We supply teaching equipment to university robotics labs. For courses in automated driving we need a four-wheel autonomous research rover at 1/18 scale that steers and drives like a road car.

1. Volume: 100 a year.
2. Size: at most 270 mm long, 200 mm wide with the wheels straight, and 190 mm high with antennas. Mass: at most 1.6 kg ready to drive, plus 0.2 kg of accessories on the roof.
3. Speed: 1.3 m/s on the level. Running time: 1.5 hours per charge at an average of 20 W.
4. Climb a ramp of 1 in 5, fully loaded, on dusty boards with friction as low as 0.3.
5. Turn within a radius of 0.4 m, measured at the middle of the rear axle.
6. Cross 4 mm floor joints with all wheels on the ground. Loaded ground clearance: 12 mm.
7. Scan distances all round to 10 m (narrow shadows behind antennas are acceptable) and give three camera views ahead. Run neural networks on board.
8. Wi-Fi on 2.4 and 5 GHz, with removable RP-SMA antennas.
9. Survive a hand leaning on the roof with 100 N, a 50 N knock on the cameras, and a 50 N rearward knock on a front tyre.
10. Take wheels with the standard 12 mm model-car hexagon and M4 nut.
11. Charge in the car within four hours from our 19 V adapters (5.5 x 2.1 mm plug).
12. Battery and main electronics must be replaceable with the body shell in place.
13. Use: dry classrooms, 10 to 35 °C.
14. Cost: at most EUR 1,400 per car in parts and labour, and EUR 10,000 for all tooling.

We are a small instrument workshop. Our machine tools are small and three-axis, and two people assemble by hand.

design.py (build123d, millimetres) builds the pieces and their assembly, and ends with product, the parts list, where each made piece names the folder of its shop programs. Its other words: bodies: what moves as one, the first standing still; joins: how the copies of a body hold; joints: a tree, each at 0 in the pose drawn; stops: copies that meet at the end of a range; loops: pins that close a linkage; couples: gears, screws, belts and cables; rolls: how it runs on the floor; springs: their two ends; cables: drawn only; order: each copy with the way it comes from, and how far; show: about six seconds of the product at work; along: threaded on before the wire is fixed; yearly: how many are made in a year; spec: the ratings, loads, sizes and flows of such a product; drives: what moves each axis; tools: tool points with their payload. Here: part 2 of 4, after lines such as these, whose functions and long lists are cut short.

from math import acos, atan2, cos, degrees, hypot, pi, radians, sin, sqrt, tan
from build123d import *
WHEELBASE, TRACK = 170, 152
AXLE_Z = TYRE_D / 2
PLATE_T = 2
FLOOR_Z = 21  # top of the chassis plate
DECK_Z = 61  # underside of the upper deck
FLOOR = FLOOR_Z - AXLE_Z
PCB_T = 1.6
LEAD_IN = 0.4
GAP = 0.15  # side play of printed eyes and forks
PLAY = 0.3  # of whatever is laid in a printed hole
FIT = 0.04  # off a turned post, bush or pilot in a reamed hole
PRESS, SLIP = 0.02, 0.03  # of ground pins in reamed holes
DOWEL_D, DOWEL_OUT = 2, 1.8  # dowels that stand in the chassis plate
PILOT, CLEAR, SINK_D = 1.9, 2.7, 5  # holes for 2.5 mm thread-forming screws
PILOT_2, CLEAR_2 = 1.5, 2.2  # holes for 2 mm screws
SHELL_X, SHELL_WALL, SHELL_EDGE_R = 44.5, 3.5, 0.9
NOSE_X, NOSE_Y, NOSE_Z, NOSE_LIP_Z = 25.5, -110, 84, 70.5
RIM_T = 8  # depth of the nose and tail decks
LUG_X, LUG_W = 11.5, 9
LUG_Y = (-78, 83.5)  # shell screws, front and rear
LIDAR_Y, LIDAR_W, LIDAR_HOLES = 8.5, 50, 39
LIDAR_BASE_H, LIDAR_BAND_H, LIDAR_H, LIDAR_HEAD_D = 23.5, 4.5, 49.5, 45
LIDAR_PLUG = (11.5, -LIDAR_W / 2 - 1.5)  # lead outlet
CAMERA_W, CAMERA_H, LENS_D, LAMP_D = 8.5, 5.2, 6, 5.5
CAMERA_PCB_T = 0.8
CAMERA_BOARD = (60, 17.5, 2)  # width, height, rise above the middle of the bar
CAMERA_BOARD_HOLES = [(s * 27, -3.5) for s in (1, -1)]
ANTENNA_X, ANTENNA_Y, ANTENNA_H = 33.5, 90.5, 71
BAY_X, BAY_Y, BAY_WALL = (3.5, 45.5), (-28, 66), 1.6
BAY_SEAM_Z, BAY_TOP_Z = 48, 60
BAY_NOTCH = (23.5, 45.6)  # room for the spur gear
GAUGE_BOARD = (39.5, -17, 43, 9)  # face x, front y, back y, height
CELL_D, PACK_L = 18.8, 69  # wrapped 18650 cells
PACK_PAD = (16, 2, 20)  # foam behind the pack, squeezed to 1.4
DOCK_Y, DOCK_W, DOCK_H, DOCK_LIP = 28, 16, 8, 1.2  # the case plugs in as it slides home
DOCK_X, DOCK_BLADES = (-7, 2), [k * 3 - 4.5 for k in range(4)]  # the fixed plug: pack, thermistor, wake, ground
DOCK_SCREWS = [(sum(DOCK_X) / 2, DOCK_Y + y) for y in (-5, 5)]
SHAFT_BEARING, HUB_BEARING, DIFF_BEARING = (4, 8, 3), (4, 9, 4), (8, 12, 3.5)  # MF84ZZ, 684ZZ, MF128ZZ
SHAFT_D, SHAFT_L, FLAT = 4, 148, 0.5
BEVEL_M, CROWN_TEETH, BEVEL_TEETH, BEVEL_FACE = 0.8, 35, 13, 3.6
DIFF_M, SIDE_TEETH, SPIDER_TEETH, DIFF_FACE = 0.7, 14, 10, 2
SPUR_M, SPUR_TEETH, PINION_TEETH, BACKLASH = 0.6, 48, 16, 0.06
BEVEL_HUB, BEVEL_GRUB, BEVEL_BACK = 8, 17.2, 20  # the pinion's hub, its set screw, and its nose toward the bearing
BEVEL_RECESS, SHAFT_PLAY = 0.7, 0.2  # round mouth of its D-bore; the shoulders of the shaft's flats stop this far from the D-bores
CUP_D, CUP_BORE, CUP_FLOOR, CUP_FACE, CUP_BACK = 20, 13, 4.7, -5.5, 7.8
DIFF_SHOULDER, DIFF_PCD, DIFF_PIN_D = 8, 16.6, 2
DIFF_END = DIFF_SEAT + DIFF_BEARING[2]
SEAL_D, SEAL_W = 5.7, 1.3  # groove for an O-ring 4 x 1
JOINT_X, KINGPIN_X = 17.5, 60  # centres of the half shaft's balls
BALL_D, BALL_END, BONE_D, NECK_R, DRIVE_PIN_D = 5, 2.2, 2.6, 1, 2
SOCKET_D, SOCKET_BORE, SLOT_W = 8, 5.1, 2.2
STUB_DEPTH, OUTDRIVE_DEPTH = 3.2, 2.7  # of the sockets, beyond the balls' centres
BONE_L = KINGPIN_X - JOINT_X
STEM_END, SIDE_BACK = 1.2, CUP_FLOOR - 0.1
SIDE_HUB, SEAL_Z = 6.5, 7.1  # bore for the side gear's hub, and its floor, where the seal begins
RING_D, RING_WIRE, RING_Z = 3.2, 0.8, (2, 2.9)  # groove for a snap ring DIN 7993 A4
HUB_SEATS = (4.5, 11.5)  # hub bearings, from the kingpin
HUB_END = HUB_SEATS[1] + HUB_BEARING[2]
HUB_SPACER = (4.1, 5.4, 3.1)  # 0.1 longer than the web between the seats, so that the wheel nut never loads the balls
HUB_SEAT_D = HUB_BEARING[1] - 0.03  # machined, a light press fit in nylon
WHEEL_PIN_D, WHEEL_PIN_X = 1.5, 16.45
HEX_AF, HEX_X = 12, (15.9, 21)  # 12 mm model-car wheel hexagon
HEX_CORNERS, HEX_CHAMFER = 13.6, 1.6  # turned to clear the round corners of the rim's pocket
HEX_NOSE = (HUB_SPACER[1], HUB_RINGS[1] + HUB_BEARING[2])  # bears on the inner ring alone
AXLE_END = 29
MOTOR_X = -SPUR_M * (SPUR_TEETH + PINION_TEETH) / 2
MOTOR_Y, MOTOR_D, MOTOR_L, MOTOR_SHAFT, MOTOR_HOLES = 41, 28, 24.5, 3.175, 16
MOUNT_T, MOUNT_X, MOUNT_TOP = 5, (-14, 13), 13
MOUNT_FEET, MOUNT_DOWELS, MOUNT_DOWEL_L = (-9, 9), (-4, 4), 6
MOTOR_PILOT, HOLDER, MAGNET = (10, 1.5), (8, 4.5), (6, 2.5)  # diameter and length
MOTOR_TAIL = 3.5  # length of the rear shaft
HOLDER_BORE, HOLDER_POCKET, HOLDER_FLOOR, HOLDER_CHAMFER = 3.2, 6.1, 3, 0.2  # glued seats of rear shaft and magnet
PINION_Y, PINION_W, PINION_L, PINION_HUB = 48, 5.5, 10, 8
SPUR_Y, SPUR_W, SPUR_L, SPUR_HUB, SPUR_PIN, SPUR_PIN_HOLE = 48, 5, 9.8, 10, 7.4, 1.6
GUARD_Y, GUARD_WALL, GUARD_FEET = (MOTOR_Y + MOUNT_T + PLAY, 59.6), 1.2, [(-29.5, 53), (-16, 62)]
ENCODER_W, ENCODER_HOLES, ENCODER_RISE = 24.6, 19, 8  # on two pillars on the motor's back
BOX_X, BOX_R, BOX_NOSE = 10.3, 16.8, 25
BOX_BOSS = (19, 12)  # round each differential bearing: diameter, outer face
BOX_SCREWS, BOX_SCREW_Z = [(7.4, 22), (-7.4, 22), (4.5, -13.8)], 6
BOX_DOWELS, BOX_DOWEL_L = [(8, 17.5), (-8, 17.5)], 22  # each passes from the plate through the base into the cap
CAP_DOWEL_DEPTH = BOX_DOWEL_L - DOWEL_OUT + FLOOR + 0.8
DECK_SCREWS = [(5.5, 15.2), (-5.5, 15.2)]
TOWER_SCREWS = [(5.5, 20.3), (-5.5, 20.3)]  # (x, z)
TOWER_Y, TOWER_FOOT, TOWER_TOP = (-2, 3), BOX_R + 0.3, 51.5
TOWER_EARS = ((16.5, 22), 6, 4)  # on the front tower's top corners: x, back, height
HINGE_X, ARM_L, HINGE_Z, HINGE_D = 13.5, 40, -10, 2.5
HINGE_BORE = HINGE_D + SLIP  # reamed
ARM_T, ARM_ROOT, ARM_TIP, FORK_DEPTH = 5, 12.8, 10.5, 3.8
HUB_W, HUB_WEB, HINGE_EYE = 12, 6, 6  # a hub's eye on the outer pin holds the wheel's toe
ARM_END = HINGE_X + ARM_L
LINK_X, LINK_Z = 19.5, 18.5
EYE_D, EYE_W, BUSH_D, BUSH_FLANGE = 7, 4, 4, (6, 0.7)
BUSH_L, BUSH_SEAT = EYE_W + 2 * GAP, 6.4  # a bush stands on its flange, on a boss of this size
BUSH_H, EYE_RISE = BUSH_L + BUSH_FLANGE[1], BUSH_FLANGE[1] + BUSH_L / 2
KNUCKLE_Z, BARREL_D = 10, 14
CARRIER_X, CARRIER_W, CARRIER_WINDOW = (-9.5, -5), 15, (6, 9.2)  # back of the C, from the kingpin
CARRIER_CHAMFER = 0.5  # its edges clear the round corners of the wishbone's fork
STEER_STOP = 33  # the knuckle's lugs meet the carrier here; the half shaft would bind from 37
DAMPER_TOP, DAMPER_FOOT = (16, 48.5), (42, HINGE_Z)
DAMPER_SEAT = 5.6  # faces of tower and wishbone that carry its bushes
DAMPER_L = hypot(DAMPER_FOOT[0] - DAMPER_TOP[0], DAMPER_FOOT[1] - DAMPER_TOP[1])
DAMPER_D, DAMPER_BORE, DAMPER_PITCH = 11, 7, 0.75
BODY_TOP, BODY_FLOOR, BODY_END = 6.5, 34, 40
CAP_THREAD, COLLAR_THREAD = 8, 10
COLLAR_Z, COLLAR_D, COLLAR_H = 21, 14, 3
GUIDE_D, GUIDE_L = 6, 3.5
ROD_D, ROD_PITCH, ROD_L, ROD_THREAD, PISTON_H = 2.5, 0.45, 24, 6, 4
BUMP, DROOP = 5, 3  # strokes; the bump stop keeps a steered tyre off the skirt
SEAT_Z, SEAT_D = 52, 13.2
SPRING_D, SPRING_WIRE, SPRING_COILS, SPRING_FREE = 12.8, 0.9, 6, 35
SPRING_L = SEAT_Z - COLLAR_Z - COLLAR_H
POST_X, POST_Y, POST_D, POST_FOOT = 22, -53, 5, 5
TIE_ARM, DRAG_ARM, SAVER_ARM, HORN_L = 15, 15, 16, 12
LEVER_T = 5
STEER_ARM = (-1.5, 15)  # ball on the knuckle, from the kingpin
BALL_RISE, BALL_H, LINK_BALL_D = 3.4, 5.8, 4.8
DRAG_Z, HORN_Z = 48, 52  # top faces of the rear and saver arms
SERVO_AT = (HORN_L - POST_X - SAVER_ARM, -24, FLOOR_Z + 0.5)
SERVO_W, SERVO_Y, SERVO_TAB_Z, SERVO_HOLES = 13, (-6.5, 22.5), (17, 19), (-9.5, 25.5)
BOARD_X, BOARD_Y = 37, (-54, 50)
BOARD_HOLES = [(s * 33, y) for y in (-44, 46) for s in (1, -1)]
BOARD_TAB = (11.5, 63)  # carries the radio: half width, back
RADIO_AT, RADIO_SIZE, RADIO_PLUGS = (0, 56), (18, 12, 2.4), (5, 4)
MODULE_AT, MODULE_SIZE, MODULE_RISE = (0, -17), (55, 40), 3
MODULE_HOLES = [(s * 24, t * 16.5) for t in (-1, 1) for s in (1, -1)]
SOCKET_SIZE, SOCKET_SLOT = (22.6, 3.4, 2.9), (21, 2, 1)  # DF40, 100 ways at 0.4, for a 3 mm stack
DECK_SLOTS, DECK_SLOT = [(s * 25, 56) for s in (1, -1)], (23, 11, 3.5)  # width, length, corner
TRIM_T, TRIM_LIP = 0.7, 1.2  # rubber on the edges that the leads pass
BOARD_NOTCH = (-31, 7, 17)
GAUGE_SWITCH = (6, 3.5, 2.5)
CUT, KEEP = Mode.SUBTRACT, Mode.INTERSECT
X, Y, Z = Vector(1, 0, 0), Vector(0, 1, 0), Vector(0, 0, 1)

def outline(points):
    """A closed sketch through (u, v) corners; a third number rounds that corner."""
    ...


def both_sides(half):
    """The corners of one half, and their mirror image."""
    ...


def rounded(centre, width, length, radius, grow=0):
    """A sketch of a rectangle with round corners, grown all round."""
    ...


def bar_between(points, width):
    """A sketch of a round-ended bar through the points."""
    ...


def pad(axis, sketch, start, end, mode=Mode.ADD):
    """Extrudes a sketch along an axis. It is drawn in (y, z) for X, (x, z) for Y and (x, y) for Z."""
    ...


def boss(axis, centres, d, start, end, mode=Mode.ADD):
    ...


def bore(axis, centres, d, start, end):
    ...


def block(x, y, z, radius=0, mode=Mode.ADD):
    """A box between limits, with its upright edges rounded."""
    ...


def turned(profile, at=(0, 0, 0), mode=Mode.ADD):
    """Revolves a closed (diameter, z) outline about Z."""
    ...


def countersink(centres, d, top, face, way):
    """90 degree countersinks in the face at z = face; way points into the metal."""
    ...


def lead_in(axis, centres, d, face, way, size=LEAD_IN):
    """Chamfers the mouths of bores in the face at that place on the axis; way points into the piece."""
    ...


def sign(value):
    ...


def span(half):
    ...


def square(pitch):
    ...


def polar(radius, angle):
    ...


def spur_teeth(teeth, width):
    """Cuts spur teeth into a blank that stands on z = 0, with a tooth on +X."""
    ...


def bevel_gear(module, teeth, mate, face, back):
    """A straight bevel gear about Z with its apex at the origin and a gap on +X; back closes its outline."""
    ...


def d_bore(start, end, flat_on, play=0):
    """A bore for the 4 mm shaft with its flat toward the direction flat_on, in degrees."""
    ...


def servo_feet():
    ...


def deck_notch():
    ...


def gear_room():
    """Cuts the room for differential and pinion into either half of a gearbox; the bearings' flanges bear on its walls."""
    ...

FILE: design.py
def make_gearbox_cap():
    top = DECK_Z - AXLE_Z
    with BuildPart() as cap:
        boss(X, [(0, 0)], 2 * BOX_R, *span(BOX_X))
        boss(X, [(0, 0)], BOX_BOSS[0], *span(BOX_BOSS[1]))
        split(bisect_by=Plane.XY, keep=Keep.TOP)
        block(span(BOX_X), (0, BOX_NOSE), (0, BOX_SCREW_Z))
        block(span(BOX_X), (TOWER_Y[1], BEVEL_GRUB + 2), (0, top))
        block(span(BOX_X), TOWER_Y, (0, TOWER_FOOT))  # the tower stands on this ledge, astride the cap
        gear_room()
        bore(Z, BOX_DOWELS, DOWEL_D + SLIP, 0, CAP_DOWEL_DEPTH)
        lead_in(Z, BOX_DOWELS, DOWEL_D + SLIP, 0, 1, 0.3)
        bore(Z, BOX_SCREWS, CLEAR, 0, top)
        bore(Z, BOX_SCREWS, 5.4, BOX_SCREW_Z, top)
        bore(Z, DECK_SCREWS, PILOT, top - 7, top)
        bore(Z, [(0, BEVEL_GRUB)], 2, 0, top)  # for the key of the pinion's set screw; the deck shuts it
        bore(Y, TOWER_SCREWS, PILOT, TOWER_Y[1], TOWER_Y[1] + 6)
    return cap.part


def tower():
    """What both shock towers share: a braced plate with bosses for dampers and screw holes for upper links."""
    dampers, links = [(s * DAMPER_TOP[0], DAMPER_TOP[1]) for s in (1, -1)], [(s * LINK_X, LINK_Z) for s in (1, -1)]
    half = [(BOX_X + GAP, TOWER_FOOT), (BOX_X + GAP, LINK_Z - 3.5, 0.5), (LINK_X + 3.5, LINK_Z - 3.5, 3), (LINK_X + 3.5, LINK_Z + 3, 3), (15, 30, 6), (15, 40, 4), (22, 44, 1), (22, TOWER_TOP - 2, 1), (19.5, TOWER_TOP - 2), (19.5, TOWER_TOP)]
    pad(Y, outline(both_sides(half)), *TOWER_Y)
    boss(Y, dampers, BUSH_SEAT, -DAMPER_SEAT, 0)
    for s in (1, -1):
        pad(Y, outline([(s * 2.5, 45, 1), (s * 11.5, 45, 1), (s * 11.5, 39.5, 0.8)]), *TOWER_Y, CUT)
    pad(Y, outline(both_sides([(9, 25.5, 1), (0.01, 31.5)])[:2] + [(-9, 25.5, 1)]), *TOWER_Y, CUT)
    bore(Y, TOWER_SCREWS, CLEAR, *TOWER_Y)
    bore(Y, links, PILOT, *TOWER_Y)
    bore(Y, dampers, PILOT, -DAMPER_SEAT, 1)


def make_front_tower():
    shelf, y = NOSE_Z - RIM_T - AXLE_Z, WHEELBASE / 2 + LUG_Y[0]
    ear_x, ear_back, ear_h = TOWER_EARS
    with BuildPart() as front:
        for s in (1, -1):
            block(sorted(s * x for x in ear_x), (TOWER_Y[0], ear_back), (TOWER_TOP - ear_h, TOWER_TOP + 0.3), 0.6)
        tower()
        block(span(LUG_X + 3.5), (0, y + 4), (shelf - 6, shelf), 2)  # carries the shell
        bore(Z, [(s * LUG_X, y) for s in (1, -1)], 4, shelf - 6, shelf)
    return front.part


def make_rear_tower():
    posts = [(s * LUG_X, WHEELBASE / 2 - LUG_Y[1]) for s in (1, -1)]
    with BuildPart() as rear:
        tower()
        boss(Z, posts, 6.8, TOWER_TOP - 6.5, TOWER_TOP)  # carry the shell
        bore(Z, posts, 4, TOWER_TOP - 5.5, TOWER_TOP)
    return rear.part


# ================================================================ suspension
def make_wishbone():
    """From the inner pin along +x, notched on one edge for the damper; turned over, it serves the other side."""
    fork, damper, floor = HUB_W / 2 + GAP, DAMPER_FOOT[0] - HINGE_X, ARM_L - FORK_DEPTH
    notch = damper + EYE_D / 2 + 0.5
    root = [(5, 7, 1), (0, 7), (0, ARM_ROOT), (4, ARM_ROOT, 3)]
    tip = [(ARM_L, ARM_TIP), (ARM_L, fork), (floor, fork, 1)]

    def across(half):
        return [(p[0], -p[1], *p[2:]) for p in reversed(half)]

    with BuildPart() as arm:
        pad(Z, outline([*root, (notch, ARM_TIP), *tip, *across(tip), (notch, -ARM_TIP, 1), (notch, -DAMPER_SEAT, 0.7), (damper - 7, -DAMPER_SEAT, 5), *across(root)]), *span(ARM_T / 2))
        for s in (1, -1):
            boss(Y, [(0, 0)], HINGE_EYE, *sorted((s * 7, s * ARM_ROOT)))
            boss(Y, [(ARM_L, 0)], HINGE_EYE, *sorted((s * fork, s * ARM_TIP)))
        pad(Z, outline([(10, -1.2, 1.5), (10, -6, 1.5), (24, -1.2, 0.6)]), *span(ARM_T / 2), CUT)
        pad(Z, outline([(10, 1.8, 1.5), (10, 8, 1.5), (26, 7, 1.5), (26, 1.8, 1.5)]), *span(ARM_T / 2), CUT)
        boss(Y, [(damper, 0)], BUSH_SEAT, -DAMPER_SEAT, 1.5)
        bore(Y, [(0, 0), (ARM_L, 0)], HINGE_BORE, *span(ARM_ROOT))
        for s in (1, -1):
            lead_in(Y, [(0, 0)], HINGE_BORE, s * ARM_ROOT, -s, 0.3)
            lead_in(Y, [(ARM_L, 0)], HINGE_BORE, s * ARM_TIP, -s, 0.3)
        bore(Y, [(damper, 0)], PILOT, -DAMPER_SEAT, 0.5)
    return arm.part


def two_eyed_link(length):
    eyes = [(0, 0), (length, 0)]
    pad(Z, bar_between(eyes, 4), *span(EYE_W / 2 - 0.3))
    boss(Z, eyes, EYE_D, *span(EYE_W / 2))
    bore(Z, eyes, BUSH_D, *span(EYE_W / 2))
    for s in (1, -1):
        lead_in(Z, eyes, BUSH_D, s * EYE_W / 2, -s, 0.3)


def make_upper_link():
    with BuildPart() as link:
        two_eyed_link(ARM_END - LINK_X)
    return link.part


def hub_pivots():
    """The eyes of a hub for the wishbone's pin and the upper link's screw."""
    pin, link = [(ARM_END - KINGPIN_X, HINGE_Z)], [(ARM_END - KINGPIN_X, LINK_Z)]
    boss(Y, pin, HINGE_EYE, *span(HUB_W / 2))
    bore(Y, pin, HINGE_BORE, *span(HUB_W / 2))
    for s in (1, -1):
        lead_in(Y, pin, HINGE_BORE, s * HUB_W / 2, -s, 0.3)
    boss(Y, link, BUSH_SEAT, *span(HUB_WEB / 2))
    bore(Y, link, PILOT, *span(HUB_WEB / 2))


def hub_bores():
    """Room for the stub axle's socket, and the seats of its two bearings."""
    bore(X, [(0, 0)], HUB_BEARING[1] + 0.9, -10, HUB_SEATS[0])  # the inner bearing goes in this way too
    bore(X, [(0, 0)], HUB_BEARING[1] - 1.2, 0, HUB_END)
    for x in HUB_SEATS:
        bore(X, [(0, 0)], HUB_SEAT_D, x, x + HUB_BEARING[2])
    for face, way in ((HUB_SEATS[0], 1), (HUB_END, -1)):
        lead_in(X, [(0, 0)], HUB_BEARING[1], face, way)


JAW_Z = KNUCKLE_Z + BUSH_FLANGE[1] + GAP


def make_hub_carrier():
    """The C in which a front knuckle swivels; the face of its back is the steering stop."""
    (back, face), (window_w, window_h), tip = CARRIER_X, CARRIER_WINDOW, JAW_Z + EYE_W
    with BuildPart() as carrier:
        pad(X, outline(both_sides([(HUB_W / 2, HINGE_Z), (HUB_W / 2, -6.5, 2), (CARRIER_W / 2, -4, 2), (CARRIER_W / 2, 7, 3), (HUB_WEB / 2, tip), (HUB_WEB / 2, LINK_Z)])), back, face)
        chamfer(carrier.faces().sort_by(Axis.X)[0].edges().filter_by_position(Axis.Z, HINGE_Z, tip, (False, False)), CARRIER_CHAMFER)
        pad(Y, outline([(back, 6), (face, 6), (face, JAW_Z, 1), (0, JAW_Z), (0, tip), (back, tip)]), *span(HUB_WEB / 2))
        pad(Y, outline([(back + 0.6, -JAW_Z), (0, -JAW_Z), (0, -tip), (face - 0.5, -tip, 2)]), *span(EYE_D / 2))
        for s in (1, -1):
            boss(Z, [(0, 0)], EYE_D, *sorted((s * JAW_Z, s * tip)))
            bore(Z, [(0, 0)], BUSH_D, *sorted((s * JAW_Z, s * tip)))
            lead_in(Z, [(0, 0)], BUSH_D, s * JAW_Z, s, 0.3)
        pad(X, bar_between([(0, z) for z in span((window_h - window_w) / 2)], window_w), back, face, CUT)
        hub_pivots()
    return carrier.part


def make_knuckle():
    """Turned over, it serves the other side."""
    near, far = (Vector(CARRIER_X[1], y).rotate(Axis.Z, -STEER_STOP) for y in (CARRIER_W / 2 - 3, CARRIER_W / 2))
    with BuildPart() as knuckle:
        boss(X, [(0, 0)], BARREL_D, 0, HUB_END)
        boss(Z, [(0, 0)], BUSH_SEAT, *span(KNUCKLE_Z))
        pad(Y, outline([(0, -KNUCKLE_Z), (3.5, -KNUCKLE_Z), (9, -5), (9, 5), (3.5, KNUCKLE_Z), (0, KNUCKLE_Z)]), *span(3))
        pad(Z, bar_between([(4, 5), (2.5, 11), STEER_ARM], 5), *span(LEVER_T / 2))
        for s in (1, -1):  # stop lugs
            pad(Z, outline([(0, s * 4), (near.X, s * near.Y), (far.X, s * far.Y), (6, s * 5)]), *span(LEVER_T / 2))
        hub_bores()
        bore(Z, [(0, 0)], PILOT, *span(KNUCKLE_Z))
        bore(Z, [STEER_ARM], PILOT_2, *span(LEVER_T / 2))
    return knuckle.part


def make_rear_upright():
    x = ARM_END - KINGPIN_X
    with BuildPart() as upright:
        boss(X, [(0, 0)], BARREL_D, -3, HUB_END)
        pad(Y, outline([(x, HINGE_Z), (8, -5), (8, 5), (x + 2.5, LINK_Z), (x - 2.5, LINK_Z), (-3, 5), (-3, -5)]), *span(HUB_WEB / 2))
        pad(Y, outline([(x, HINGE_Z - 2.5), (x + 4, HINGE_Z - 2, 3), (8, -5), (8, -1), (-3, -1), (-3, -4), (x - 1, HINGE_Z + 2)]), *span(HUB_W / 2))  # leg, as wide as its eye
        hub_bores()
        hub_pivots()
    return upright.part


BUSH = [(2.6, BUSH_H), (BUSH_D - 0.4, BUSH_H), (BUSH_D - FIT, BUSH_H - 0.2), (BUSH_D - FIT, BUSH_FLANGE[1]), BUSH_FLANGE, (BUSH_FLANGE[0], 0), (2.6, 0)]
CLIP_Z = 2 * ARM_TIP + PLAY  # groove for an E-clip DIN 6799 1.9
OUTER_PIN = [(0, -1), (4, -1), (4, 0), (HINGE_D, 0), (HINGE_D, CLIP_Z), (1.9, CLIP_Z), (1.9, CLIP_Z + 0.6), (HINGE_D, CLIP_Z + 0.6), (HINGE_D, CLIP_Z + 1.3), (HINGE_D - 0.6, CLIP_Z + 1.6), (0, CLIP_Z + 1.6)]


def make_pivot_bush():
    with BuildPart() as bush:
        turned(BUSH)
    return bush.part


def make_hub_spacer():
    return make_sleeve(*HUB_SPACER)


def make_outer_pin():
    with BuildPart() as pin:
        turned(OUTER_PIN)
    return pin.part


# ================================================================ damper: the eyes lie along X
# It is filled with 100 cSt silicone oil, but for a fifth of air that gives room to the rod
BODY_THREAD = (BODY_TOP + 8.5, BODY_TOP + 20.5)
ROD_SEAL = BODY_END - GUIDE_L - SEAL_W
CAP_SEAT_D, CAP_LEAD_IN = 8.6, (0.8, 20, 1)  # bore for the O-ring 7 x 1; its lead-in to ISO 3601-2: length, angle, radius into the bore
CAP_MOUTH_D = CAP_SEAT_D + 2 * CAP_LEAD_IN[0] * tan(radians(CAP_LEAD_IN[1]))
CAP_GROOVE = (BODY_TOP + CAP_LEAD_IN[0], BODY_TOP + CAP_LEAD_IN[0] + SEAL_W)  # a spigot on the cap keeps the ring beyond the lead-in
CAP_END = CAP_GROOVE[1] + 3.4
CAP_TAP = CAP_END + 0.8
CAP_DRILL = (7.2, CAP_TAP + 1.5)
BODY_OUTSIDE = [(DAMPER_D, BODY_TOP), (DAMPER_D, BODY_THREAD[0] - 1.5), (9, BODY_THREAD[0] - 1.5), (9, BODY_THREAD[0]), (COLLAR_THREAD, BODY_THREAD[0]), (COLLAR_THREAD, BODY_THREAD[1] - 0.5), (9, BODY_THREAD[1]), (9, BODY_END - 0.5), (8, BODY_END)]
BODY_INSIDE = [(GUIDE_D, BODY_END), (GUIDE_D, BODY_END - GUIDE_L), (4.1, BODY_END - GUIDE_L), (4.1, ROD_SEAL), (ROD_D + 0.2, ROD_SEAL), (ROD_D + 0.2, BODY_FLOOR), (DAMPER_BORE, BODY_FLOOR), (DAMPER_BORE, CAP_DRILL[1]), CAP_DRILL, (CAP_DRILL[0], CAP_TAP), (CAP_THREAD, CAP_TAP), (CAP_THREAD, CAP_GROOVE[1]), (CAP_SEAT_D, CAP_GROOVE[1]), (CAP_SEAT_D, CAP_GROOVE[0], CAP_LEAD_IN[2]), (CAP_MOUTH_D, BODY_TOP)]
CAP = [(0, -EYE_D / 2), (EYE_D - 3, -EYE_D / 2), (EYE_D, 1.5 - EYE_D / 2), (EYE_D, 4), (DAMPER_D - 1, 4), (DAMPER_D, 4.5), (DAMPER_D, BODY_TOP), (CAP_SEAT_D - 0.1, BODY_TOP), (CAP_SEAT_D - 0.1, CAP_GROOVE[0]), (7, CAP_GROOVE[0]), (7, CAP_GROOVE[1]), (CAP_THREAD, CAP_GROOVE[1]), (CAP_THREAD, CAP_END - 0.5), (CAP_THREAD - 1, CAP_END), (0, CAP_END)]
COLLAR = [(COLLAR_THREAD, 0), (COLLAR_D - 0.6, 0), (COLLAR_D, 0.3), (COLLAR_D, COLLAR_H - 0.3), (COLLAR_D - 0.6, COLLAR_H), (COLLAR_THREAD, COLLAR_H)]
GUIDE = [(ROD_D + 0.03, 0), (GUIDE_D - 0.6, 0), (GUIDE_D - 0.04, 0.4), (GUIDE_D - 0.04, GUIDE_L), (ROD_D + 0.03, GUIDE_L)]
PISTON = [(ROD_D, 0), (DAMPER_BORE - 0.7, 0), (DAMPER_BORE - 0.1, 0.3), (DAMPER_BORE - 0.1, PISTON_H - 0.5), (DAMPER_BORE - 1.1, PISTON_H), (ROD_D, PISTON_H)]
PISTON_HOLES, PISTON_HOLE_D = [(2.2, 0), (-2.2, 0)], 0.8
END_TOP, END_SEAT = BODY_END + BUMP - DAMPER_L, SEAT_Z - DAMPER_L
ROD_END = [(0, END_TOP), (5, END_TOP), (5.6, END_TOP + 0.3), (5.6, END_SEAT - 1.5), (10.6, END_SEAT - 1.5), (10.6, END_SEAT), (SEAT_D, END_SEAT), (SEAT_D, END_SEAT + 1), (EYE_D, END_SEAT + 3), (EYE_D, 0), (0, 0)]
ROD_END_FLATS, ROD_END_TAP = END_SEAT + 3, 7.5


def damper_eye(start, end):
    """Mills a turned stub flat on both sides and bores it for a pivot bush."""
    for s in (1, -1):
        block(sorted((s * EYE_W / 2, s * EYE_D)), span(EYE_D), (start, end), mode=CUT)
    bore(X, [(0, 0)], BUSH_D + 0.1, *span(EYE_D))


def make_damper_body():
    with BuildPart() as body:
        turned(BODY_OUTSIDE + BODY_INSIDE)
    return body.part


def make_damper_cap():
    with BuildPart() as cap:
        turned(CAP)
        damper_eye(-EYE_D, 4)
    return cap.part


def make_damper_collar():
    with BuildPart() as collar:
        turned(COLLAR)
    return collar.part


def make_damper_guide():
    with BuildPart() as guide:
        turned(GUIDE)
    return guide.part


def make_damper_piston():
    with BuildPart() as piston:
        turned(PISTON)
        bore(Z, PISTON_HOLES, PISTON_HOLE_D, 0, PISTON_H)
    return piston.part


def make_damper_rod():
    with BuildPart() as rod:
        boss(Z, [(0, 0)], ROD_D, 0, ROD_L)
        chamfer(rod.edges().filter_by(GeomType.CIRCLE), 0.3)
    return rod.part


def make_damper_end():
    with BuildPart() as end:
        turned(ROD_END)
        Sphere(EYE_D / 2, 0, align=None)  # a round tip swings freely in the wishbone's notch
        damper_eye(ROD_END_FLATS, EYE_D)
        bore(Z, [(0, 0)], ROD_D, END_TOP, END_TOP + ROD_END_TAP)
        bore(Z, [(0, 0)], 2.05, END_TOP, END_TOP + ROD_END_TAP + 1.5)
    return end.part


def make_damper_spring():
    with BuildPart() as spring:
        boss(Z, [(0, 0)], SPRING_D, 0, SPRING_L)
        bore(Z, [(0, 0)], SPRING_D - 2 * SPRING_WIRE, 0, SPRING_L)
    return spring.part


# ================================================================ drive line
DIFF_SCREWS = [polar(DIFF_PCD / 2, 45 + 90 * k) for k in range(4)]
DIFF_TAP = 5
DIFF_HUB = [(9.2, CUP_BACK), (9.2, DIFF_SHOULDER), (DIFF_BEARING[0], DIFF_SHOULDER), (DIFF_BEARING[0], DIFF_END - 0.3), (DIFF_BEARING[0] - 0.6, DIFF_END)]
CUP_OUTSIDE = [(CUP_D, CUP_FACE), (CUP_D, CUP_BACK - 0.5), (CUP_D - 1, CUP_BACK), *DIFF_HUB]
CUP_INSIDE = [(SHAFT_D, DIFF_END), (SHAFT_D, SEAL_Z + SEAL_W), (SEAL_D, SEAL_Z + SEAL_W), (SEAL_D, SEAL_Z), (SIDE_HUB, SEAL_Z), (SIDE_HUB, CUP_FLOOR), (CUP_BORE, CUP_FLOOR), (CUP_BORE, CUP_FACE + 0.3), (CUP_BORE + 0.6, CUP_FACE)]
STEM_D, OUTDRIVE_D, OUTDRIVE_END = SHAFT_D - 0.05, DIFF_BEARING[0] - 0.1, JOINT_X + 3.5  # bearing and shims slip on over the socket
OUTDRIVE = [(STEM_D - 0.8, STEM_END), (STEM_D, STEM_END + 0.4), (STEM_D, DIFF_END + 0.1), (OUTDRIVE_D - 0.6, DIFF_END + 0.1), (OUTDRIVE_D, DIFF_END + 0.4), (OUTDRIVE_D, OUTDRIVE_END)]
STUB_MOUTH, STUB_THREAD = -2.2, HEX_X[1] + 0.5
STUB = [(SOCKET_D, STUB_MOUTH), (SOCKET_D, HUB_SEATS[0] - 0.4), (5, HUB_SEATS[0] - 0.4), (5, HUB_SEATS[0]), (SHAFT_D, HUB_SEATS[0]), (SHAFT_D, AXLE_END - 0.5), (SHAFT_D - 1, AXLE_END)]
STUB_LEAD_IN, OUTDRIVE_LEAD_IN = 1, 0.4  # the stub axle's lets the half shaft bend by 37 degrees
HEX_SLOT = WHEEL_PIN_X + WHEEL_PIN_D / 2 + 0.1


def socket(mouth, floor, lead_in):
    """The bore and cross slot in which a half shaft's ball and pin slide."""
    way = sign(floor - mouth)
    turned([(0, mouth), (SOCKET_BORE + 2 * lead_in, mouth), (SOCKET_BORE, mouth + way * lead_in), (SOCKET_BORE, floor), (0, floor)], mode=CUT)
    block(span(SOCKET_D), span(SLOT_W / 2), sorted((mouth, floor)), mode=CUT)


def make_differential_cup():
    with BuildPart() as cup:
        turned(CUP_OUTSIDE + CUP_INSIDE)
        bore(X, [(0, 0)], DIFF_PIN_D - PRESS, *span(CUP_D))
        bore(Z, DIFF_SCREWS, 2, CUP_FACE, CUP_FACE + DIFF_TAP)
        bore(Z, DIFF_SCREWS, 1.6, CUP_FACE, CUP_FACE + DIFF_TAP + 1.5)
    return cup.part


def make_outdrive():
    with BuildPart() as outdrive:
        turned([(0, STEM_END), *OUTDRIVE, (0, OUTDRIVE_END)])
        socket(OUTDRIVE_END, JOINT_X - OUTDRIVE_DEPTH, OUTDRIVE_LEAD_IN)
        block((SHAFT_D / 2 - FLAT, SHAFT_D), span(SHAFT_D), (STEM_END, SEAL_Z), mode=CUT)
        turned([(RING_D, RING_Z[0]), (SOCKET_D, RING_Z[0]), (SOCKET_D, RING_Z[1]), (RING_D, RING_Z[1])], mode=CUT)
    return outdrive.part


def make_half_shaft():
    with BuildPart() as shaft:
        with BuildSketch(Plane.XZ) as section:
            with Locations((0, 0), (0, BONE_L)):
                Circle(BALL_D / 2)
            Rectangle(BONE_D, BONE_L, align=(Align.CENTER, Align.MIN))
            fillet(section.vertices().filter_by_position(Axis.Y, 1, BONE_L - 1), NECK_R)
            with Locations((0, -BALL_END)):
                Rectangle(BALL_D, BONE_L + 2 * BALL_END, align=Align.MIN, mode=KEEP)
        revolve(axis=Axis.Z)
        bore(X, [(0, 0), (0, BONE_L)], DRIVE_PIN_D - PRESS, *span(BALL_D))
    return shaft.part


def make_stub_axle():
    with BuildPart() as axle:
        turned([(0, STUB_MOUTH), *STUB, (0, AXLE_END)])
        socket(STUB_MOUTH, STUB_DEPTH, STUB_LEAD_IN)
        bore(X, [(0, WHEEL_PIN_X)], WHEEL_PIN_D + 0.05, *span(SHAFT_D))
    return axle.part


def make_wheel_hex():
    with BuildPart() as hexagon:
        with BuildSketch(Plane.XY.offset(HEX_X[0])):
            RegularPolygon(HEX_AF / 2, 6, major_radius=False)
        extrude(amount=HEX_X[1] - HEX_X[0])
        turned([(0, HEX_X[0]), (HEX_CORNERS, HEX_X[0]), (HEX_CORNERS, HEX_X[1] - HEX_CHAMFER), (HEX_CORNERS - 2 * HEX_CHAMFER, HEX_X[1]), (0, HEX_X[1])], mode=KEEP)
        boss(Z, [(0, 0)], *HEX_NOSE, HEX_X[0])
        bore(Z, [(0, 0)], SHAFT_D + 0.1, HEX_NOSE[1], HEX_X[1])
        block(span(HEX_AF), span(WHEEL_PIN_D / 2 + 0.05), (HEX_NOSE[1], HEX_SLOT), mode=CUT)
    return hexagon.part


SHAFT_FLAT_L = SHAFT_L / 2 - WHEELBASE / 2 + BEVEL_BACK - BEVEL_RECESS + SHAFT_PLAY


def make_centre_shaft():
    with BuildPart() as shaft:
        boss(Y, [(0, 0)], SHAFT_D, *span(SHAFT_L / 2))
        chamfer(shaft.edges().filter_by(GeomType.CIRCLE), 0.3)
        for s in (1, -1):
            block(span(SHAFT_D), sorted((s * SHAFT_L / 2, s * (SHAFT_L / 2 - SHAFT_FLAT_L))), (SHAFT_D / 2 - FLAT, SHAFT_D), mode=CUT)
        bore(Z, [(0, SPUR_Y + SPUR_PIN)], WHEEL_PIN_D, *span(SHAFT_D))
    return shaft.part


SPUR_BLANK = [(SPUR_M * (SPUR_TEETH + 2), 0), (SPUR_M * (SPUR_TEETH + 2), SPUR_W), (SPUR_HUB, SPUR_W), (SPUR_HUB, SPUR_L - 0.4), (SPUR_HUB - 0.8, SPUR_L)]
PINION_BLANK = [(SPUR_M * (PINION_TEETH + 2), 0), (SPUR_M * (PINION_TEETH + 2), PINION_W), (PINION_HUB, PINION_W), (PINION_HUB, PINION_L - 0.3), (PINION_HUB - 0.6, PINION_L)]
GRUB_Z = (PINION_W + PINION_L) / 2


def make_spur_gear():
    with BuildPart() as gear:
        turned([(SHAFT_D, 0), *SPUR_BLANK, (SHAFT_D, SPUR_L)])
        spur_teeth(SPUR_TEETH, SPUR_W)
        bore(X, [(0, SPUR_PIN)], SPUR_PIN_HOLE, *span(SPUR_HUB))
    return gear.part


def make_motor_pinion():
    with BuildPart() as pinion:
        turned([(MOTOR_SHAFT, 0), *PINION_BLANK, (MOTOR_SHAFT, PINION_L)])
        spur_teeth(PINION_TEETH, PINION_W)
        bore(X, [(0, GRUB_Z)], 2.5, 0, PINION_HUB)
    return pinion.part


def make_magnet_holder():
    """Centres the encoder's magnet on the end of the rear shaft. It is brass, as steel would short the poles."""
    with BuildPart() as holder:
        boss(Z, [(0, 0)], HOLDER[0], 0, HOLDER[1])
        bore(Z, [(0, 0)], HOLDER_BORE, 0, HOLDER_FLOOR)
        bore(Z, [(0, 0)], HOLDER_POCKET, HOLDER_FLOOR, HOLDER[1])
        lead_in(Z, [(0, 0)], HOLDER_POCKET, HOLDER[1], -1, HOLDER_CHAMFER)
    return holder.part


MOTOR_SCREWS, MOTOR_CLEAR = [(0, z) for z in span(MOTOR_HOLES / 2)], 3.4
MOUNT_OUTLINE = [(MOUNT_X[0], FLOOR), (MOUNT_X[1], FLOOR), (MOUNT_X[1], MOUNT_TOP, 6), (MOUNT_X[0], MOUNT_TOP, 6)]
MOUNT_TAP, MOUNT_DOWEL_DEPTH = 7, MOUNT_DOWEL_L - DOWEL_OUT + 0.6

def make_motor_mount():
    """The motor's pilot in its bore and its dowels in the plate fix the mesh."""
    with BuildPart() as mount:
        pad(Z, outline(MOUNT_OUTLINE), 0, MOUNT_T)
        bore(Z, [(0, 0)], MOTOR_PILOT[0], 0, MOUNT_T)
        lead_in(Z, [(0, 0)], MOTOR_PILOT[0], MOUNT_T, -1)
        bore(Z, MOTOR_SCREWS, MOTOR_CLEAR, 0, MOUNT_T)
        bore(Y, [(x, MOUNT_T / 2) for x in MOUNT_DOWELS], DOWEL_D - PRESS, FLOOR, FLOOR + MOUNT_DOWEL_DEPTH)
        feet = [(x, MOUNT_T / 2) for x in MOUNT_FEET]
        bore(Y, feet, 2.5, FLOOR, FLOOR + MOUNT_TAP)
        bore(Y, feet, 2.05, FLOOR, FLOOR + MOUNT_TAP + 1.5)
    return mount.part


def make_gear_cover():
    """Open toward the battery case, which closes it: it slides out to the right, under the deck."""
    top, left, right = AXLE_Z + SPUR_M * (SPUR_TEETH + 2) / 2 + 0.8, MOTOR_X - 7.3, BAY_NOTCH[0] - 0.6

    def hood(wall, end):
        return outline([(end, FLOOR_Z), (end, top + wall), (left - wall, top + wall, 8 + wall), (left - wall, FLOOR_Z)])

    with BuildPart() as cover:
        pad(Y, hood(GUARD_WALL, right), *GUARD_Y)
        boss(Z, GUARD_FEET, 5.8, FLOOR_Z, FLOOR_Z + 8)
        pad(Y, hood(0, right + 1), GUARD_Y[0], GUARD_Y[1] - GUARD_WALL, CUT)
        pad(Y, bar_between([(0, AXLE_Z), (right, AXLE_Z)], SHAFT_D + 1), *GUARD_Y, CUT)
        bore(Z, GUARD_FEET, PILOT, FLOOR_Z, FLOOR_Z + 8)
    return cover.part


# ================================================================ steering
POST_L = DECK_Z - FLOOR_Z
POST = [(7.4, 0), (8, 0.3), (8, POST_FOOT), (POST_D - FIT, POST_FOOT), (POST_D - FIT, POST_L - 0.3), (POST_D - 0.6, POST_L)]
POST_TAP = 7
CRANK_Z = (POST_FOOT + 0.1, POST_L - PLAY)


def make_steering_post():
    with BuildPart() as post:
        turned([(0, 0), *POST, (0, POST_L)])
        for d, depth in ((2.5, POST_TAP), (2.05, POST_TAP + 1.5)):
            bore(Z, [(0, 0)], d, 0, depth)
            bore(Z, [(0, 0)], d, POST_L - depth, POST_L)
    return post.part


def bellcrank():
    """A sleeve on the post, with a front arm for the tie rod and a rear arm for the drag link."""
    boss(Z, [(0, 0)], POST_D + 3.4, *CRANK_Z)
    lever((0, -TIE_ARM), AXLE_Z + LEVER_T / 2 - FLOOR_Z, PILOT_2)
    lever((0, DRAG_ARM), DRAG_Z - FLOOR_Z, PILOT, BUSH_SEAT)
    lead_in(Z, [(0, 0)], POST_D, CRANK_Z[0], 1)


def lever(end, top, pilot, eye=5.6):
    pad(Z, bar_between([(0, 0), end], 5.6), top - LEVER_T, top)
    boss(Z, [end], eye, top - LEVER_T, top)
    bore(Z, [end], pilot, top - LEVER_T, top)
    bore(Z, [(0, 0)], POST_D, *CRANK_Z)


def make_idler_bellcrank():
    with BuildPart() as crank:
        bellcrank()
    return crank.part


def make_servo_bellcrank():
    with BuildPart() as crank:
        bellcrank()
        lever((-SAVER_ARM, 0), HORN_Z - FLOOR_Z, PILOT_2)
    return crank.part


def make_drag_link():
    with BuildPart() as link:
        two_eyed_link(2 * POST_X)
    return link.part


def make_servo_mount():
    """Two posts under the servo's tabs, joined by a side wall."""
    x, y, z = SERVO_AT
    left, top = x + SERVO_W / 2, z + SERVO_TAB_Z[0]
    with BuildPart() as mount:
        block((x - SERVO_W / 2, left + 2.3), (y + SERVO_HOLES[0] - 3.3, y + SERVO_HOLES[1] + 3.3), (FLOOR_Z, top), 1.5)
        block((x - SERVO_W, left + 0.3), (y + SERVO_Y[0] - PLAY, y + SERVO_Y[1] + PLAY), (FLOOR_Z, top), mode=CUT)
        bore(Z, servo_feet(), PILOT, FLOOR_Z, FLOOR_Z + 7)
        bore(Z, servo_feet(), PILOT_2, top - 7, top)
    return mount.part


# ================================================================ circuit boards, bare
def board(x, y, holes, radius=1.5, thickness=PCB_T):
    block(x, y, (0, thickness), radius)
    for centres, d in holes:
        bore(Z, centres, d, 0, thickness)


MODULE_SCREWS = [(MODULE_AT[0] + x, MODULE_AT[1] + y) for x, y in MODULE_HOLES]
ENCODER_SCREWS = [(x, 0) for x in span(ENCODER_HOLES / 2)]


def make_robot_board():
    half, back = BOARD_TAB
    with BuildPart() as pcb:
        board(span(BOARD_X), BOARD_Y, [(BOARD_HOLES, 3.2), (MODULE_SCREWS, CLEAR)], 3)
        block((-SHELL_X, BOARD_NOTCH[0]), BOARD_NOTCH[1:], (0, PCB_T), 1.5, CUT)
        pad(Z, outline(both_sides([(half + 3, BOARD_Y[1] - 1), (half + 3, BOARD_Y[1]), (half, BOARD_Y[1], 1.5), (half, back, 1.5)])), 0, PCB_T)
    return pcb.part


def make_encoder_board():
    with BuildPart() as pcb:
        board(span(ENCODER_W / 2), span(ENCODER_W / 2 - 0.3), [(ENCODER_SCREWS, CLEAR_2)])
    return pcb.part


def make_gauge_board():
    with BuildPart() as pcb:
        board(GAUGE_BOARD[1:3], span(GAUGE_BOARD[3] / 2), [], 0.5)
    return pcb.part


def make_camera_board():
    width, height, rise = CAMERA_BOARD
    with BuildPart() as pcb:
        board(span(width / 2), (rise - height / 2, rise + height / 2 - 0.3), [(CAMERA_BOARD_HOLES, CLEAR_2)], 2, CAMERA_PCB_T)
    return pcb.part


# ================================================================ bought parts
def make_screw(d, length, head, height, kind="pan"):
    """A pan, button, cap, washer or flat head screw; its shank points to -z."""
    tip = [(d, 0.3 - length), (d - 0.6, -length), (0, -length)]
    if kind == "flat":
        profile, top = [(0, 0), (head, 0), (d, (d - head) / 2)], 0
    elif kind == "washer":
        profile, top = [(0, height), (1.8 * d, height, height / 2), (1.8 * d, 0.6), (head, 0.6), (head, 0), (d, 0)], height
    else:
        rounding = {"pan": 0.55, "button": 0.85, "cap": 0.12}[kind] * height
        profile, top = [(0, height), (head, height, rounding), (head, 0), (d, 0)], height
    with BuildPart() as screw:
        turned(profile + tip)
        with BuildSketch(Plane.XY.offset(top)):
            if kind in ("button", "cap"):
                RegularPolygon(d * 0.38, 6)
            else:
                Rectangle(d * 0.9, d * 0.22)
                Rectangle(d * 0.22, d * 0.9)
        extrude(amount=-d * 0.36, mode=CUT)
    return screw.part


def make_tapping(d, length):
    return make_screw(d, length, 1.9 * d, 0.8 * d)


def make_sleeve(inside, outside, length):
    """Any plain ring or rod on z = 0: a bearing ring, insert, standoff, spacer or magnet."""
    with BuildPart() as sleeve:
        boss(Z, [(0, 0)], outside, 0, length)
        if inside:
            bore(Z, [(0, 0)], inside, 0, length)
    return sleeve.part


def make_bearing(size, outer, flange=None):
    """The outer ring carries the sunk shields, and may have a flange on z = 0."""
    inside, outside, width = size
    race, lip, sunk = inside + 0.35 * (outside - inside), inside + 0.8 * (outside - inside), 0.15
    if not outer:
        return make_sleeve(inside, race, width)
    rim = [(flange[0], 0), flange, (outside, flange[1])] if flange else [(outside, 0)]
    with BuildPart() as ring:
        turned([(race + 0.06, sunk), (lip, sunk), (lip, 0), *rim, (outside, width), (lip, width), (lip, width - sunk), (race + 0.06, width - sunk)])
    return ring.part


def make_dowel(d, length):
    with BuildPart() as dowel:
        boss(Z, [(0, 0)], d, 0, length)
        chamfer(dowel.edges().filter_by(GeomType.CIRCLE), d / 10)
    return dowel.part


def make_spring_pin(d, length):
    """Drawn a little larger than its hole; free, it is 0.25 larger."""
    with BuildPart() as pin:
        boss(Z, [(0, 0)], d + 0.04, 0, length)
        chamfer(pin.edges().filter_by(GeomType.CIRCLE), d / 10)
        bore(Z, [(0, 0)], 0.6 * d, 0, length)
        block(span(0.1), (0, d), (0, length), mode=CUT)
    return pin.part


def make_hanging(inside, outside, length):
    """A heat-set insert, set screw or threaded rod, from z = 0 down."""
    with BuildPart() as part:
        boss(Z, [(0, 0)], outside, -length, 0)
        if inside:
            bore(Z, [(0, 0)], inside, -length, 0)
    return part.part


def make_nut(d, flats, height, collar=0):
    with BuildPart() as nut:
        with BuildSketch():
            RegularPolygon(flats / 2, 6, major_radius=False)
        extrude(amount=height)
        turned([(0, 0), (flats, 0), (flats * 1.2, flats * 0.06), (flats * 1.2, height - flats * 0.06), (flats, height), (0, height)], mode=KEEP)
        if collar:
            turned([(0, height), (flats - 0.4, height), (flats - 0.4, height + collar, 0.6), (0, height + collar)])
        bore(Z, [(0, 0)], d, 0, height + collar)
    return nut.part


def make_o_ring(inside, cord):
    with BuildPart() as ring:
        Torus((inside + cord) / 2, cord / 2)
    return ring.part


def make_snap_ring():
    with BuildPart() as ring:
        Torus((RING_D + RING_WIRE) / 2, RING_WIRE / 2)
        block((0, SHAFT_D), span(0.5), span(RING_WIRE), mode=CUT)
    return ring.part


def make_pillar():
    """A hexagon pillar on z = 0, with a stud below and a tapped hole above."""
    with BuildPart() as pillar:
        with BuildSketch():
            RegularPolygon(2, 6, major_radius=False)
        extrude(amount=ENCODER_RISE)
        boss(Z, [(0, 0)], 2, -3, 0)
        bore(Z, [(0, 0)], 2, ENCODER_RISE - 4.5, ENCODER_RISE)
    return pillar.part


def make_e_clip():
    with BuildPart() as clip:
        boss(Z, [(0, 0)], 4.5, 0, 0.5)
        bore(Z, [(0, 0)], 1.9, 0, 0.5)
        pad(Z, outline([(0, 0.8), (0.8, 0.8), (2.5, 1.1), (2.5, -1.1), (0.8, -0.8), (0, -0.8)]), 0, 0.5, CUT)
    return clip.part


def make_crown_wheel():
    """It is also the differential's lid."""
    heel = BEVEL_M * CROWN_TEETH - 0.8
    with BuildPart() as crown:
        bevel_gear(BEVEL_M, CROWN_TEETH, BEVEL_TEETH, BEVEL_FACE, [(heel, CUP_BACK), *DIFF_HUB])
        turned([(0, 0), (CUP_D + 0.1, 0), (CUP_D + 0.1, -CUP_FACE), (CUP_BORE - 0.05, -CUP_FACE), (CUP_BORE - 0.05, CUP_FLOOR), (0, CUP_FLOOR)], mode=CUT)
        bore(Z, [(0, 0)], SIDE_HUB, 0, SEAL_Z)
        bore(Z, [(0, 0)], SEAL_D, 0, SEAL_Z + SEAL_W)
        bore(Z, [(0, 0)], SHAFT_D, 0, DIFF_END)
        bore(Z, DIFF_SCREWS, CLEAR_2, 0, CUP_BACK)
        countersink(DIFF_SCREWS, CLEAR_2, 4.5, CUP_BACK, -1)
    return crown.part


def make_bevel_pinion():
    with BuildPart() as pinion:
        bevel_gear(BEVEL_M, BEVEL_TEETH, CROWN_TEETH, BEVEL_FACE, [(BEVEL_HUB, BEVEL_GRUB - 2.5), (BEVEL_HUB, BEVEL_BACK - 0.5), (6, BEVEL_BACK - 0.5), (6, BEVEL_BACK)])
        d_bore(0, BEVEL_BACK, -90, SLIP)
        bore(Z, [(0, 0)], SHAFT_D + SLIP, BEVEL_BACK - BEVEL_RECESS, BEVEL_BACK)
        bore(Y, [(0, BEVEL_GRUB)], 2.5, -BEVEL_HUB, 0)
    return pinion.part


def make_side_gear():
    with BuildPart() as gear:
        bevel_gear(DIFF_M, SIDE_TEETH, SPIDER_TEETH, DIFF_FACE, [(8, SIDE_BACK), (SIDE_HUB - 0.1, SIDE_BACK), (SIDE_HUB - 0.1, SEAL_Z - 0.4), (SIDE_HUB - 0.7, SEAL_Z - 0.1)])
        d_bore(0, SEAL_Z, 0)
    return gear.part


def make_spider_gear():
    with BuildPart() as gear:
        bevel_gear(DIFF_M, SPIDER_TEETH, SIDE_TEETH, DIFF_FACE, [(3.4, 6.2)])
        bore(Z, [(0, 0)], DIFF_PIN_D + 0.06, 0, CUP_D)
    return gear.part


def make_motor_stator():
    """Its face is z = 0, and it lies behind it."""
    with BuildPart() as stator:
        turned([(6, 0), (MOTOR_D - 1, 0), (MOTOR_D, -0.5), (MOTOR_D, 0.5 - MOTOR_L), (MOTOR_D - 1, -MOTOR_L), (6, -MOTOR_L)])
        bore(Z, [(0, 0)], 14.6, 4.5 - MOTOR_L, -4.5)
        boss(Z, [(0, 0)], 7, -3, 0)
        boss(Z, [(0, 0)], 7, -MOTOR_L, 3 - MOTOR_L)
        boss(Z, [(0, 0)], MOTOR_PILOT[0] - FIT, 0, MOTOR_PILOT[1])
        bore(Z, [(0, 0)], MOTOR_SHAFT + 0.05, -MOTOR_L, MOTOR_PILOT[1])
        bore(Z, MOTOR_SCREWS, 3, -4, 0)
        bore(Z, ENCODER_SCREWS, 2, -MOTOR_L, 4 - MOTOR_L)
    return stator.part


def make_motor_rotor():
    with BuildPart() as rotor:
        boss(Z, [(0, 0)], MOTOR_SHAFT, -MOTOR_L - MOTOR_TAIL, 16)
        chamfer(rotor.faces().sort_by(Axis.Z)[0].edges(), LEAD_IN)
        boss(Z, [(0, 0)], 14, 4.6 - MOTOR_L, -4.6)
        block((MOTOR_SHAFT / 2 - 0.3, MOTOR_SHAFT), span(MOTOR_SHAFT), (8, 16), mode=CUT)
    return rotor.part


def make_servo_case():
    with BuildPart() as case:
        block(span(SERVO_W / 2), SERVO_Y, (0, 24), 1)
        block(span(SERVO_W / 2), (SERVO_HOLES[0] - 2.5, SERVO_HOLES[1] + 2.5), SERVO_TAB_Z, 1)
        boss(Z, [(0, 0)], SERVO_W - 1, 24, 27)
        bore(Z, [(0, y) for y in SERVO_HOLES], CLEAR_2, *SERVO_TAB_Z)
        bore(Z, [(0, 0)], 5.06, 20, 27)
        bore(Z, [(0, 0)], 9, 20, 23)
    return case.part


def make_servo_output():
    with BuildPart() as output:
        boss(Z, [(0, 0)], 5, 20.05, 30)  # 25-tooth spline
        boss(Z, [(0, 0)], 8.6, 20.05, 22.95)
        bore(Z, [(0, 0)], 2.5, 24.5, 30)
    return output.part


def make_servo_saver():
    top = HORN_Z - SERVO_AT[2]
    with BuildPart() as saver:
        boss(Z, [(0, 0)], 11, 27.2, 34)
        pad(Z, bar_between([(0, 0), (-HORN_L, 0)], 5.6), 27.2, top)
        bore(Z, [(0, 0)], 5, 27, 30)
        bore(Z, [(0, 0)], CLEAR, 27, 34)
        bore(Z, [(0, 0)], 5.4, 31.5, 34)
        boss(Z, [(-HORN_L, 0)], 5.6, top - LEVER_T, top)
        bore(Z, [(-HORN_L, 0)], PILOT_2, top - LEVER_T, top)
    return saver.part


def make_link_ball():
    with BuildPart() as ball:
        Sphere(LINK_BALL_D / 2)
        turned([(0, -BALL_RISE), (4.4, -BALL_RISE), (4.4, 0.5 - BALL_RISE), (2.9, 1 - BALL_RISE), (2.9, BALL_H - BALL_RISE), (0, BALL_H - BALL_RISE)])
        bore(Z, [(0, 0)], 2.05, -BALL_H, BALL_H)
    return ball.part


def make_link_cup():
    with BuildPart() as cup:
        boss(Z, [(0, 0)], 7, *span(1.2))
        boss(X, [(0, 0)], 4, 3.8, 11)
        block((0, 4), span(1.8), span(1.2))
        Sphere((LINK_BALL_D + SLIP) / 2, mode=CUT)
        bore(X, [(0, 0)], 2, 4.2, 11)
    return cup.part


def make_battery_pack():
    """Three 18650 cells under shrink wrap, with their protection board along one flank."""
    with BuildPart() as pack:
        rise, r = CELL_D * sqrt(3) / 2, CELL_D / 2
        with BuildSketch() as section:
            Polygon((-r, r), (r, r), (0, r + rise), align=None)
            offset(amount=r)
        pad(Y, section.sketch, 0, PACK_L)
    return pack.part


def make_battery_pad():
    width, thickness, height = PACK_PAD
    with BuildPart() as foam:
        block((0, width), (-thickness, 0), (0, height))
    return foam.part


def make_battery_socket():
    """Its contacts lie sunk in four slots; two lips grip the lid's wall. The origin is on the seam, on the wall's outer face."""
    with BuildPart() as socket_body:
        block((-DOCK_LIP, 8), span(DOCK_W / 2), (0, DOCK_H))
        for x in ((-DOCK_LIP, -GAP), (BAY_WALL + GAP, BAY_WALL + DOCK_LIP)):
            block(x, span(DOCK_W / 2 + DOCK_LIP), (0, DOCK_H + DOCK_LIP))
        for y in DOCK_BLADES:
            pad(Z, outline([(-DOCK_LIP, y - 1.2), (0, y - 0.4), (5.5, y - 0.4), (5.5, y + 0.4), (0, y + 0.4), (-DOCK_LIP, y + 1.2)]), 1.2, DOCK_H - 1.2, CUT)
    return socket_body.part


def make_battery_plug():
    """It hangs under the deck; its four blades point toward the case."""
    middle, tip = BAY_SEAM_Z + DOCK_H / 2, BAY_X[0] + 4.5
    with BuildPart() as plug:
        block(DOCK_X, (DOCK_Y - DOCK_W / 2, DOCK_Y + DOCK_W / 2), (BAY_SEAM_Z + 0.5, DECK_Z), 0.8)
        for y in DOCK_BLADES:
            pad(Y, outline([(0, middle - 2), (tip, middle - 2, 1.5), (tip, middle + 2, 1.5), (0, middle + 2)]), DOCK_Y + y - 0.4, DOCK_Y + y + 0.4)
        bore(Z, DOCK_SCREWS, 2.5, DECK_Z - 5, DECK_Z)
    return plug.part


def trim(opening):
    """A U-section round an opening in the deck."""
    pad(Z, rounded(*opening, TRIM_LIP), -TRIM_T, PLATE_T + TRIM_T)
    pad(Z, rounded(*opening, TRIM_LIP + 1), 0, PLATE_T, CUT)
    pad(Z, rounded(*opening), 0, PLATE_T)
    pad(Z, rounded(*opening, -TRIM_T), -TRIM_T, PLATE_T + TRIM_T, CUT)


def make_slot_trim():
    with BuildPart() as strip:
        trim(((0, 0), *DECK_SLOT))
    return strip.part


def make_notch_trim():
    with BuildPart() as strip:
        trim(deck_notch())
        block((-BOARD_X - 2, 0), BOARD_Y, span(2 * PLATE_T), mode=KEEP)
    return strip.part


def make_main_switch():
    with BuildPart() as switch:
        block(span(7.5), span(5.2), (0, 1.5), 0.8)
        block(span(6.75), span(4.25), (-1.5, 0))
        block(span(5.5), span(4.25), (-9, 0))
        for s in (1, -1):  # snap arms
            pad(Y, outline([(s * 5.4, -9), (s * 6.3, -9), (s * 7.2, -2), (s * 6.6, -2), (s * 5.9, -8), (s * 5.4, -8)]), *span(2))
        pad(Y, outline([(-5, 1.5), (5, 1.5), (5, 4), (0, 2.4), (-5, 2)]), *span(3.2))
        for x in (-2.5, 2.5):
            block((x - 0.25, x + 0.25), span(1.4), (-13, -9))
    return switch.part


def make_gauge_switch():
    length, width, height = GAUGE_SWITCH
    with BuildPart() as switch:
        block(span(length / 2), span(width / 2), (0, height - 0.8))
        block(span(1.3), span(0.7), (0, height))
    return switch.part


def make_charge_socket():
    with BuildPart() as jack:
        turned([(5.7, 2), (10, 2), (10, 0), (8, 0), (8, -8), (6.5, -8), (6.5, -13), (0, -13), (0, 0), (2, 0), (2, -7), (5.7, -7)])
    return jack.part


def make_lidar_base():
    x, y = LIDAR_PLUG
    with BuildPart() as base:
        block(span(LIDAR_W / 2), span(LIDAR_W / 2), (0, LIDAR_BASE_H), 7)
        chamfer(base.faces().sort_by(Axis.Z)[0].edges(), 0.6)
        block((x - 6.5, x + 6.5), (y - 3, y + 3), (0, 4), 1)
        bore(Z, square(LIDAR_HOLES), 2.5, 0, 5)
        bore(Z, [(0, 0)], 10.06, LIDAR_BASE_H - 12, LIDAR_BASE_H)
        bore(Z, [(0, 0)], 30, LIDAR_BASE_H - 12, LIDAR_BASE_H - 6)
    return base.part


def make_lidar_window():
    top, band = LIDAR_H, LIDAR_BASE_H + LIDAR_BAND_H
    with BuildPart() as window:
        block(span(LIDAR_W / 2), span(LIDAR_W / 2), (LIDAR_BASE_H, band), 7)
        turned([(0, band), (LIDAR_HEAD_D, band), (LIDAR_HEAD_D, top - 3.5, 1), (LIDAR_HEAD_D - 8, top, 2), (19.6, top), (19.6, top - 0.2), (19, top - 0.2), (19, top), (2.4, top), (1.2, top + 0.4), (0, top + 0.4)])
        bore(Z, [(0, 0)], LIDAR_HEAD_D - 3, LIDAR_BASE_H, top - 5)
        for x, y in square(LIDAR_HOLES):
            turned([(0, 0), (4.6, 0), (4.6, -1.5), (3.6, -1.5), (3.6, -0.9), (2.4, -0.4), (1.2, -0.4), (0, -1.2)], (x, y, band), CUT)
    return window.part


def make_lidar_rotor():
    with BuildPart() as rotor:
        boss(Z, [(0, 0)], 29, LIDAR_BASE_H - 11.95, LIDAR_BASE_H - 6.05)
        boss(Z, [(0, 0)], 10, LIDAR_BASE_H - 7, LIDAR_BASE_H + 2)
        boss(Z, [(0, 0)], LIDAR_HEAD_D - 6, LIDAR_BASE_H + 1, LIDAR_BASE_H + 4)
        block(span(13), span(12), (LIDAR_BASE_H + 4, LIDAR_H - 7), 3)
        bore(Y, [(s * 6, LIDAR_H - 14) for s in (1, -1)], 9, -13, -10)
    return rotor.part


def make_camera():
    with BuildPart() as camera:
        block(span(CAMERA_W / 2), span(CAMERA_W / 2), (0, CAMERA_H - 2))
        turned([(0, 1), (LENS_D, 1), (LENS_D, CAMERA_H), (4, CAMERA_H), (2, CAMERA_H - 0.8), (0, CAMERA_H - 0.6)])
    return camera.part


def make_antenna():
    """A swivel dipole; the skirt of its RP-SMA nut covers the socket's nut."""
    with BuildPart() as antenna:
        turned([(9.5, 0), (10.4, 0), (10.4, 7), (9.6, 8), (9.2, 15), (8.4, 15), (8.4, 15.6), (9.2, 15.6), (9, 27), (7.4, 59), (7, 59), (7, 59.5), (7.4, 59.5), (7.2, ANTENNA_H, 3.3), (0, ANTENNA_H), (0, 7.5), (6.35, 7.5), (6.35, 2.1), (9.5, 2.1)])
        # the knuckle's fork and pin
        for s in (1, -1):
            block((s * 1.8 - 0.25, s * 1.8 + 0.25), (-6, -1.5), (17, 25), mode=CUT)
            bore(X, [(0, 21)], 2.4, *sorted((s * 4, s * 6)))
        block(span(2), (-6, -2.5), (24.5, 25.5), mode=CUT)
    return antenna.part


def make_antenna_socket():
    with BuildPart() as bulkhead:
        with BuildSketch(Plane.XY.offset(-2.5)):
            RegularPolygon(4, 6, major_radius=False, rotation=30)
        extrude(amount=-2.5)
        boss(Z, [(0, 0)], 6.35, -2.5, 7)
        boss(Z, [(0, 0)], 3, -9, -5)
    return bulkhead.part


def make_radio():
    """A shielded Wi-Fi module that is soldered flat to the robot board."""
    width, length, height = RADIO_SIZE
    with BuildPart() as radio:
        block(span(width / 2), span(length / 2), (0, 0.8))
        block(span(width / 2 - 1), (1 - length / 2, RADIO_PLUGS[1] - 2), (0.8, height), 0.5)
        boss(Z, [(x, RADIO_PLUGS[1]) for x in span(RADIO_PLUGS[0])], 2, 0.8, height)  # U.FL
    return radio.part


def make_slab(width, length, height):
    """A thermal pad, on z = 0."""
    with BuildPart() as slab:
        block(span(width / 2), span(length / 2), (0, height))
    return slab.part


def make_computer_socket():
    (width, length, height), (slot_w, slot_l, depth) = SOCKET_SIZE, SOCKET_SLOT
    with BuildPart() as receptacle:
        block(span(width / 2), span(length / 2), (0, height))
        block(span(slot_w / 2), span(slot_l / 2), (height - depth, height), mode=CUT)
    return receptacle.part
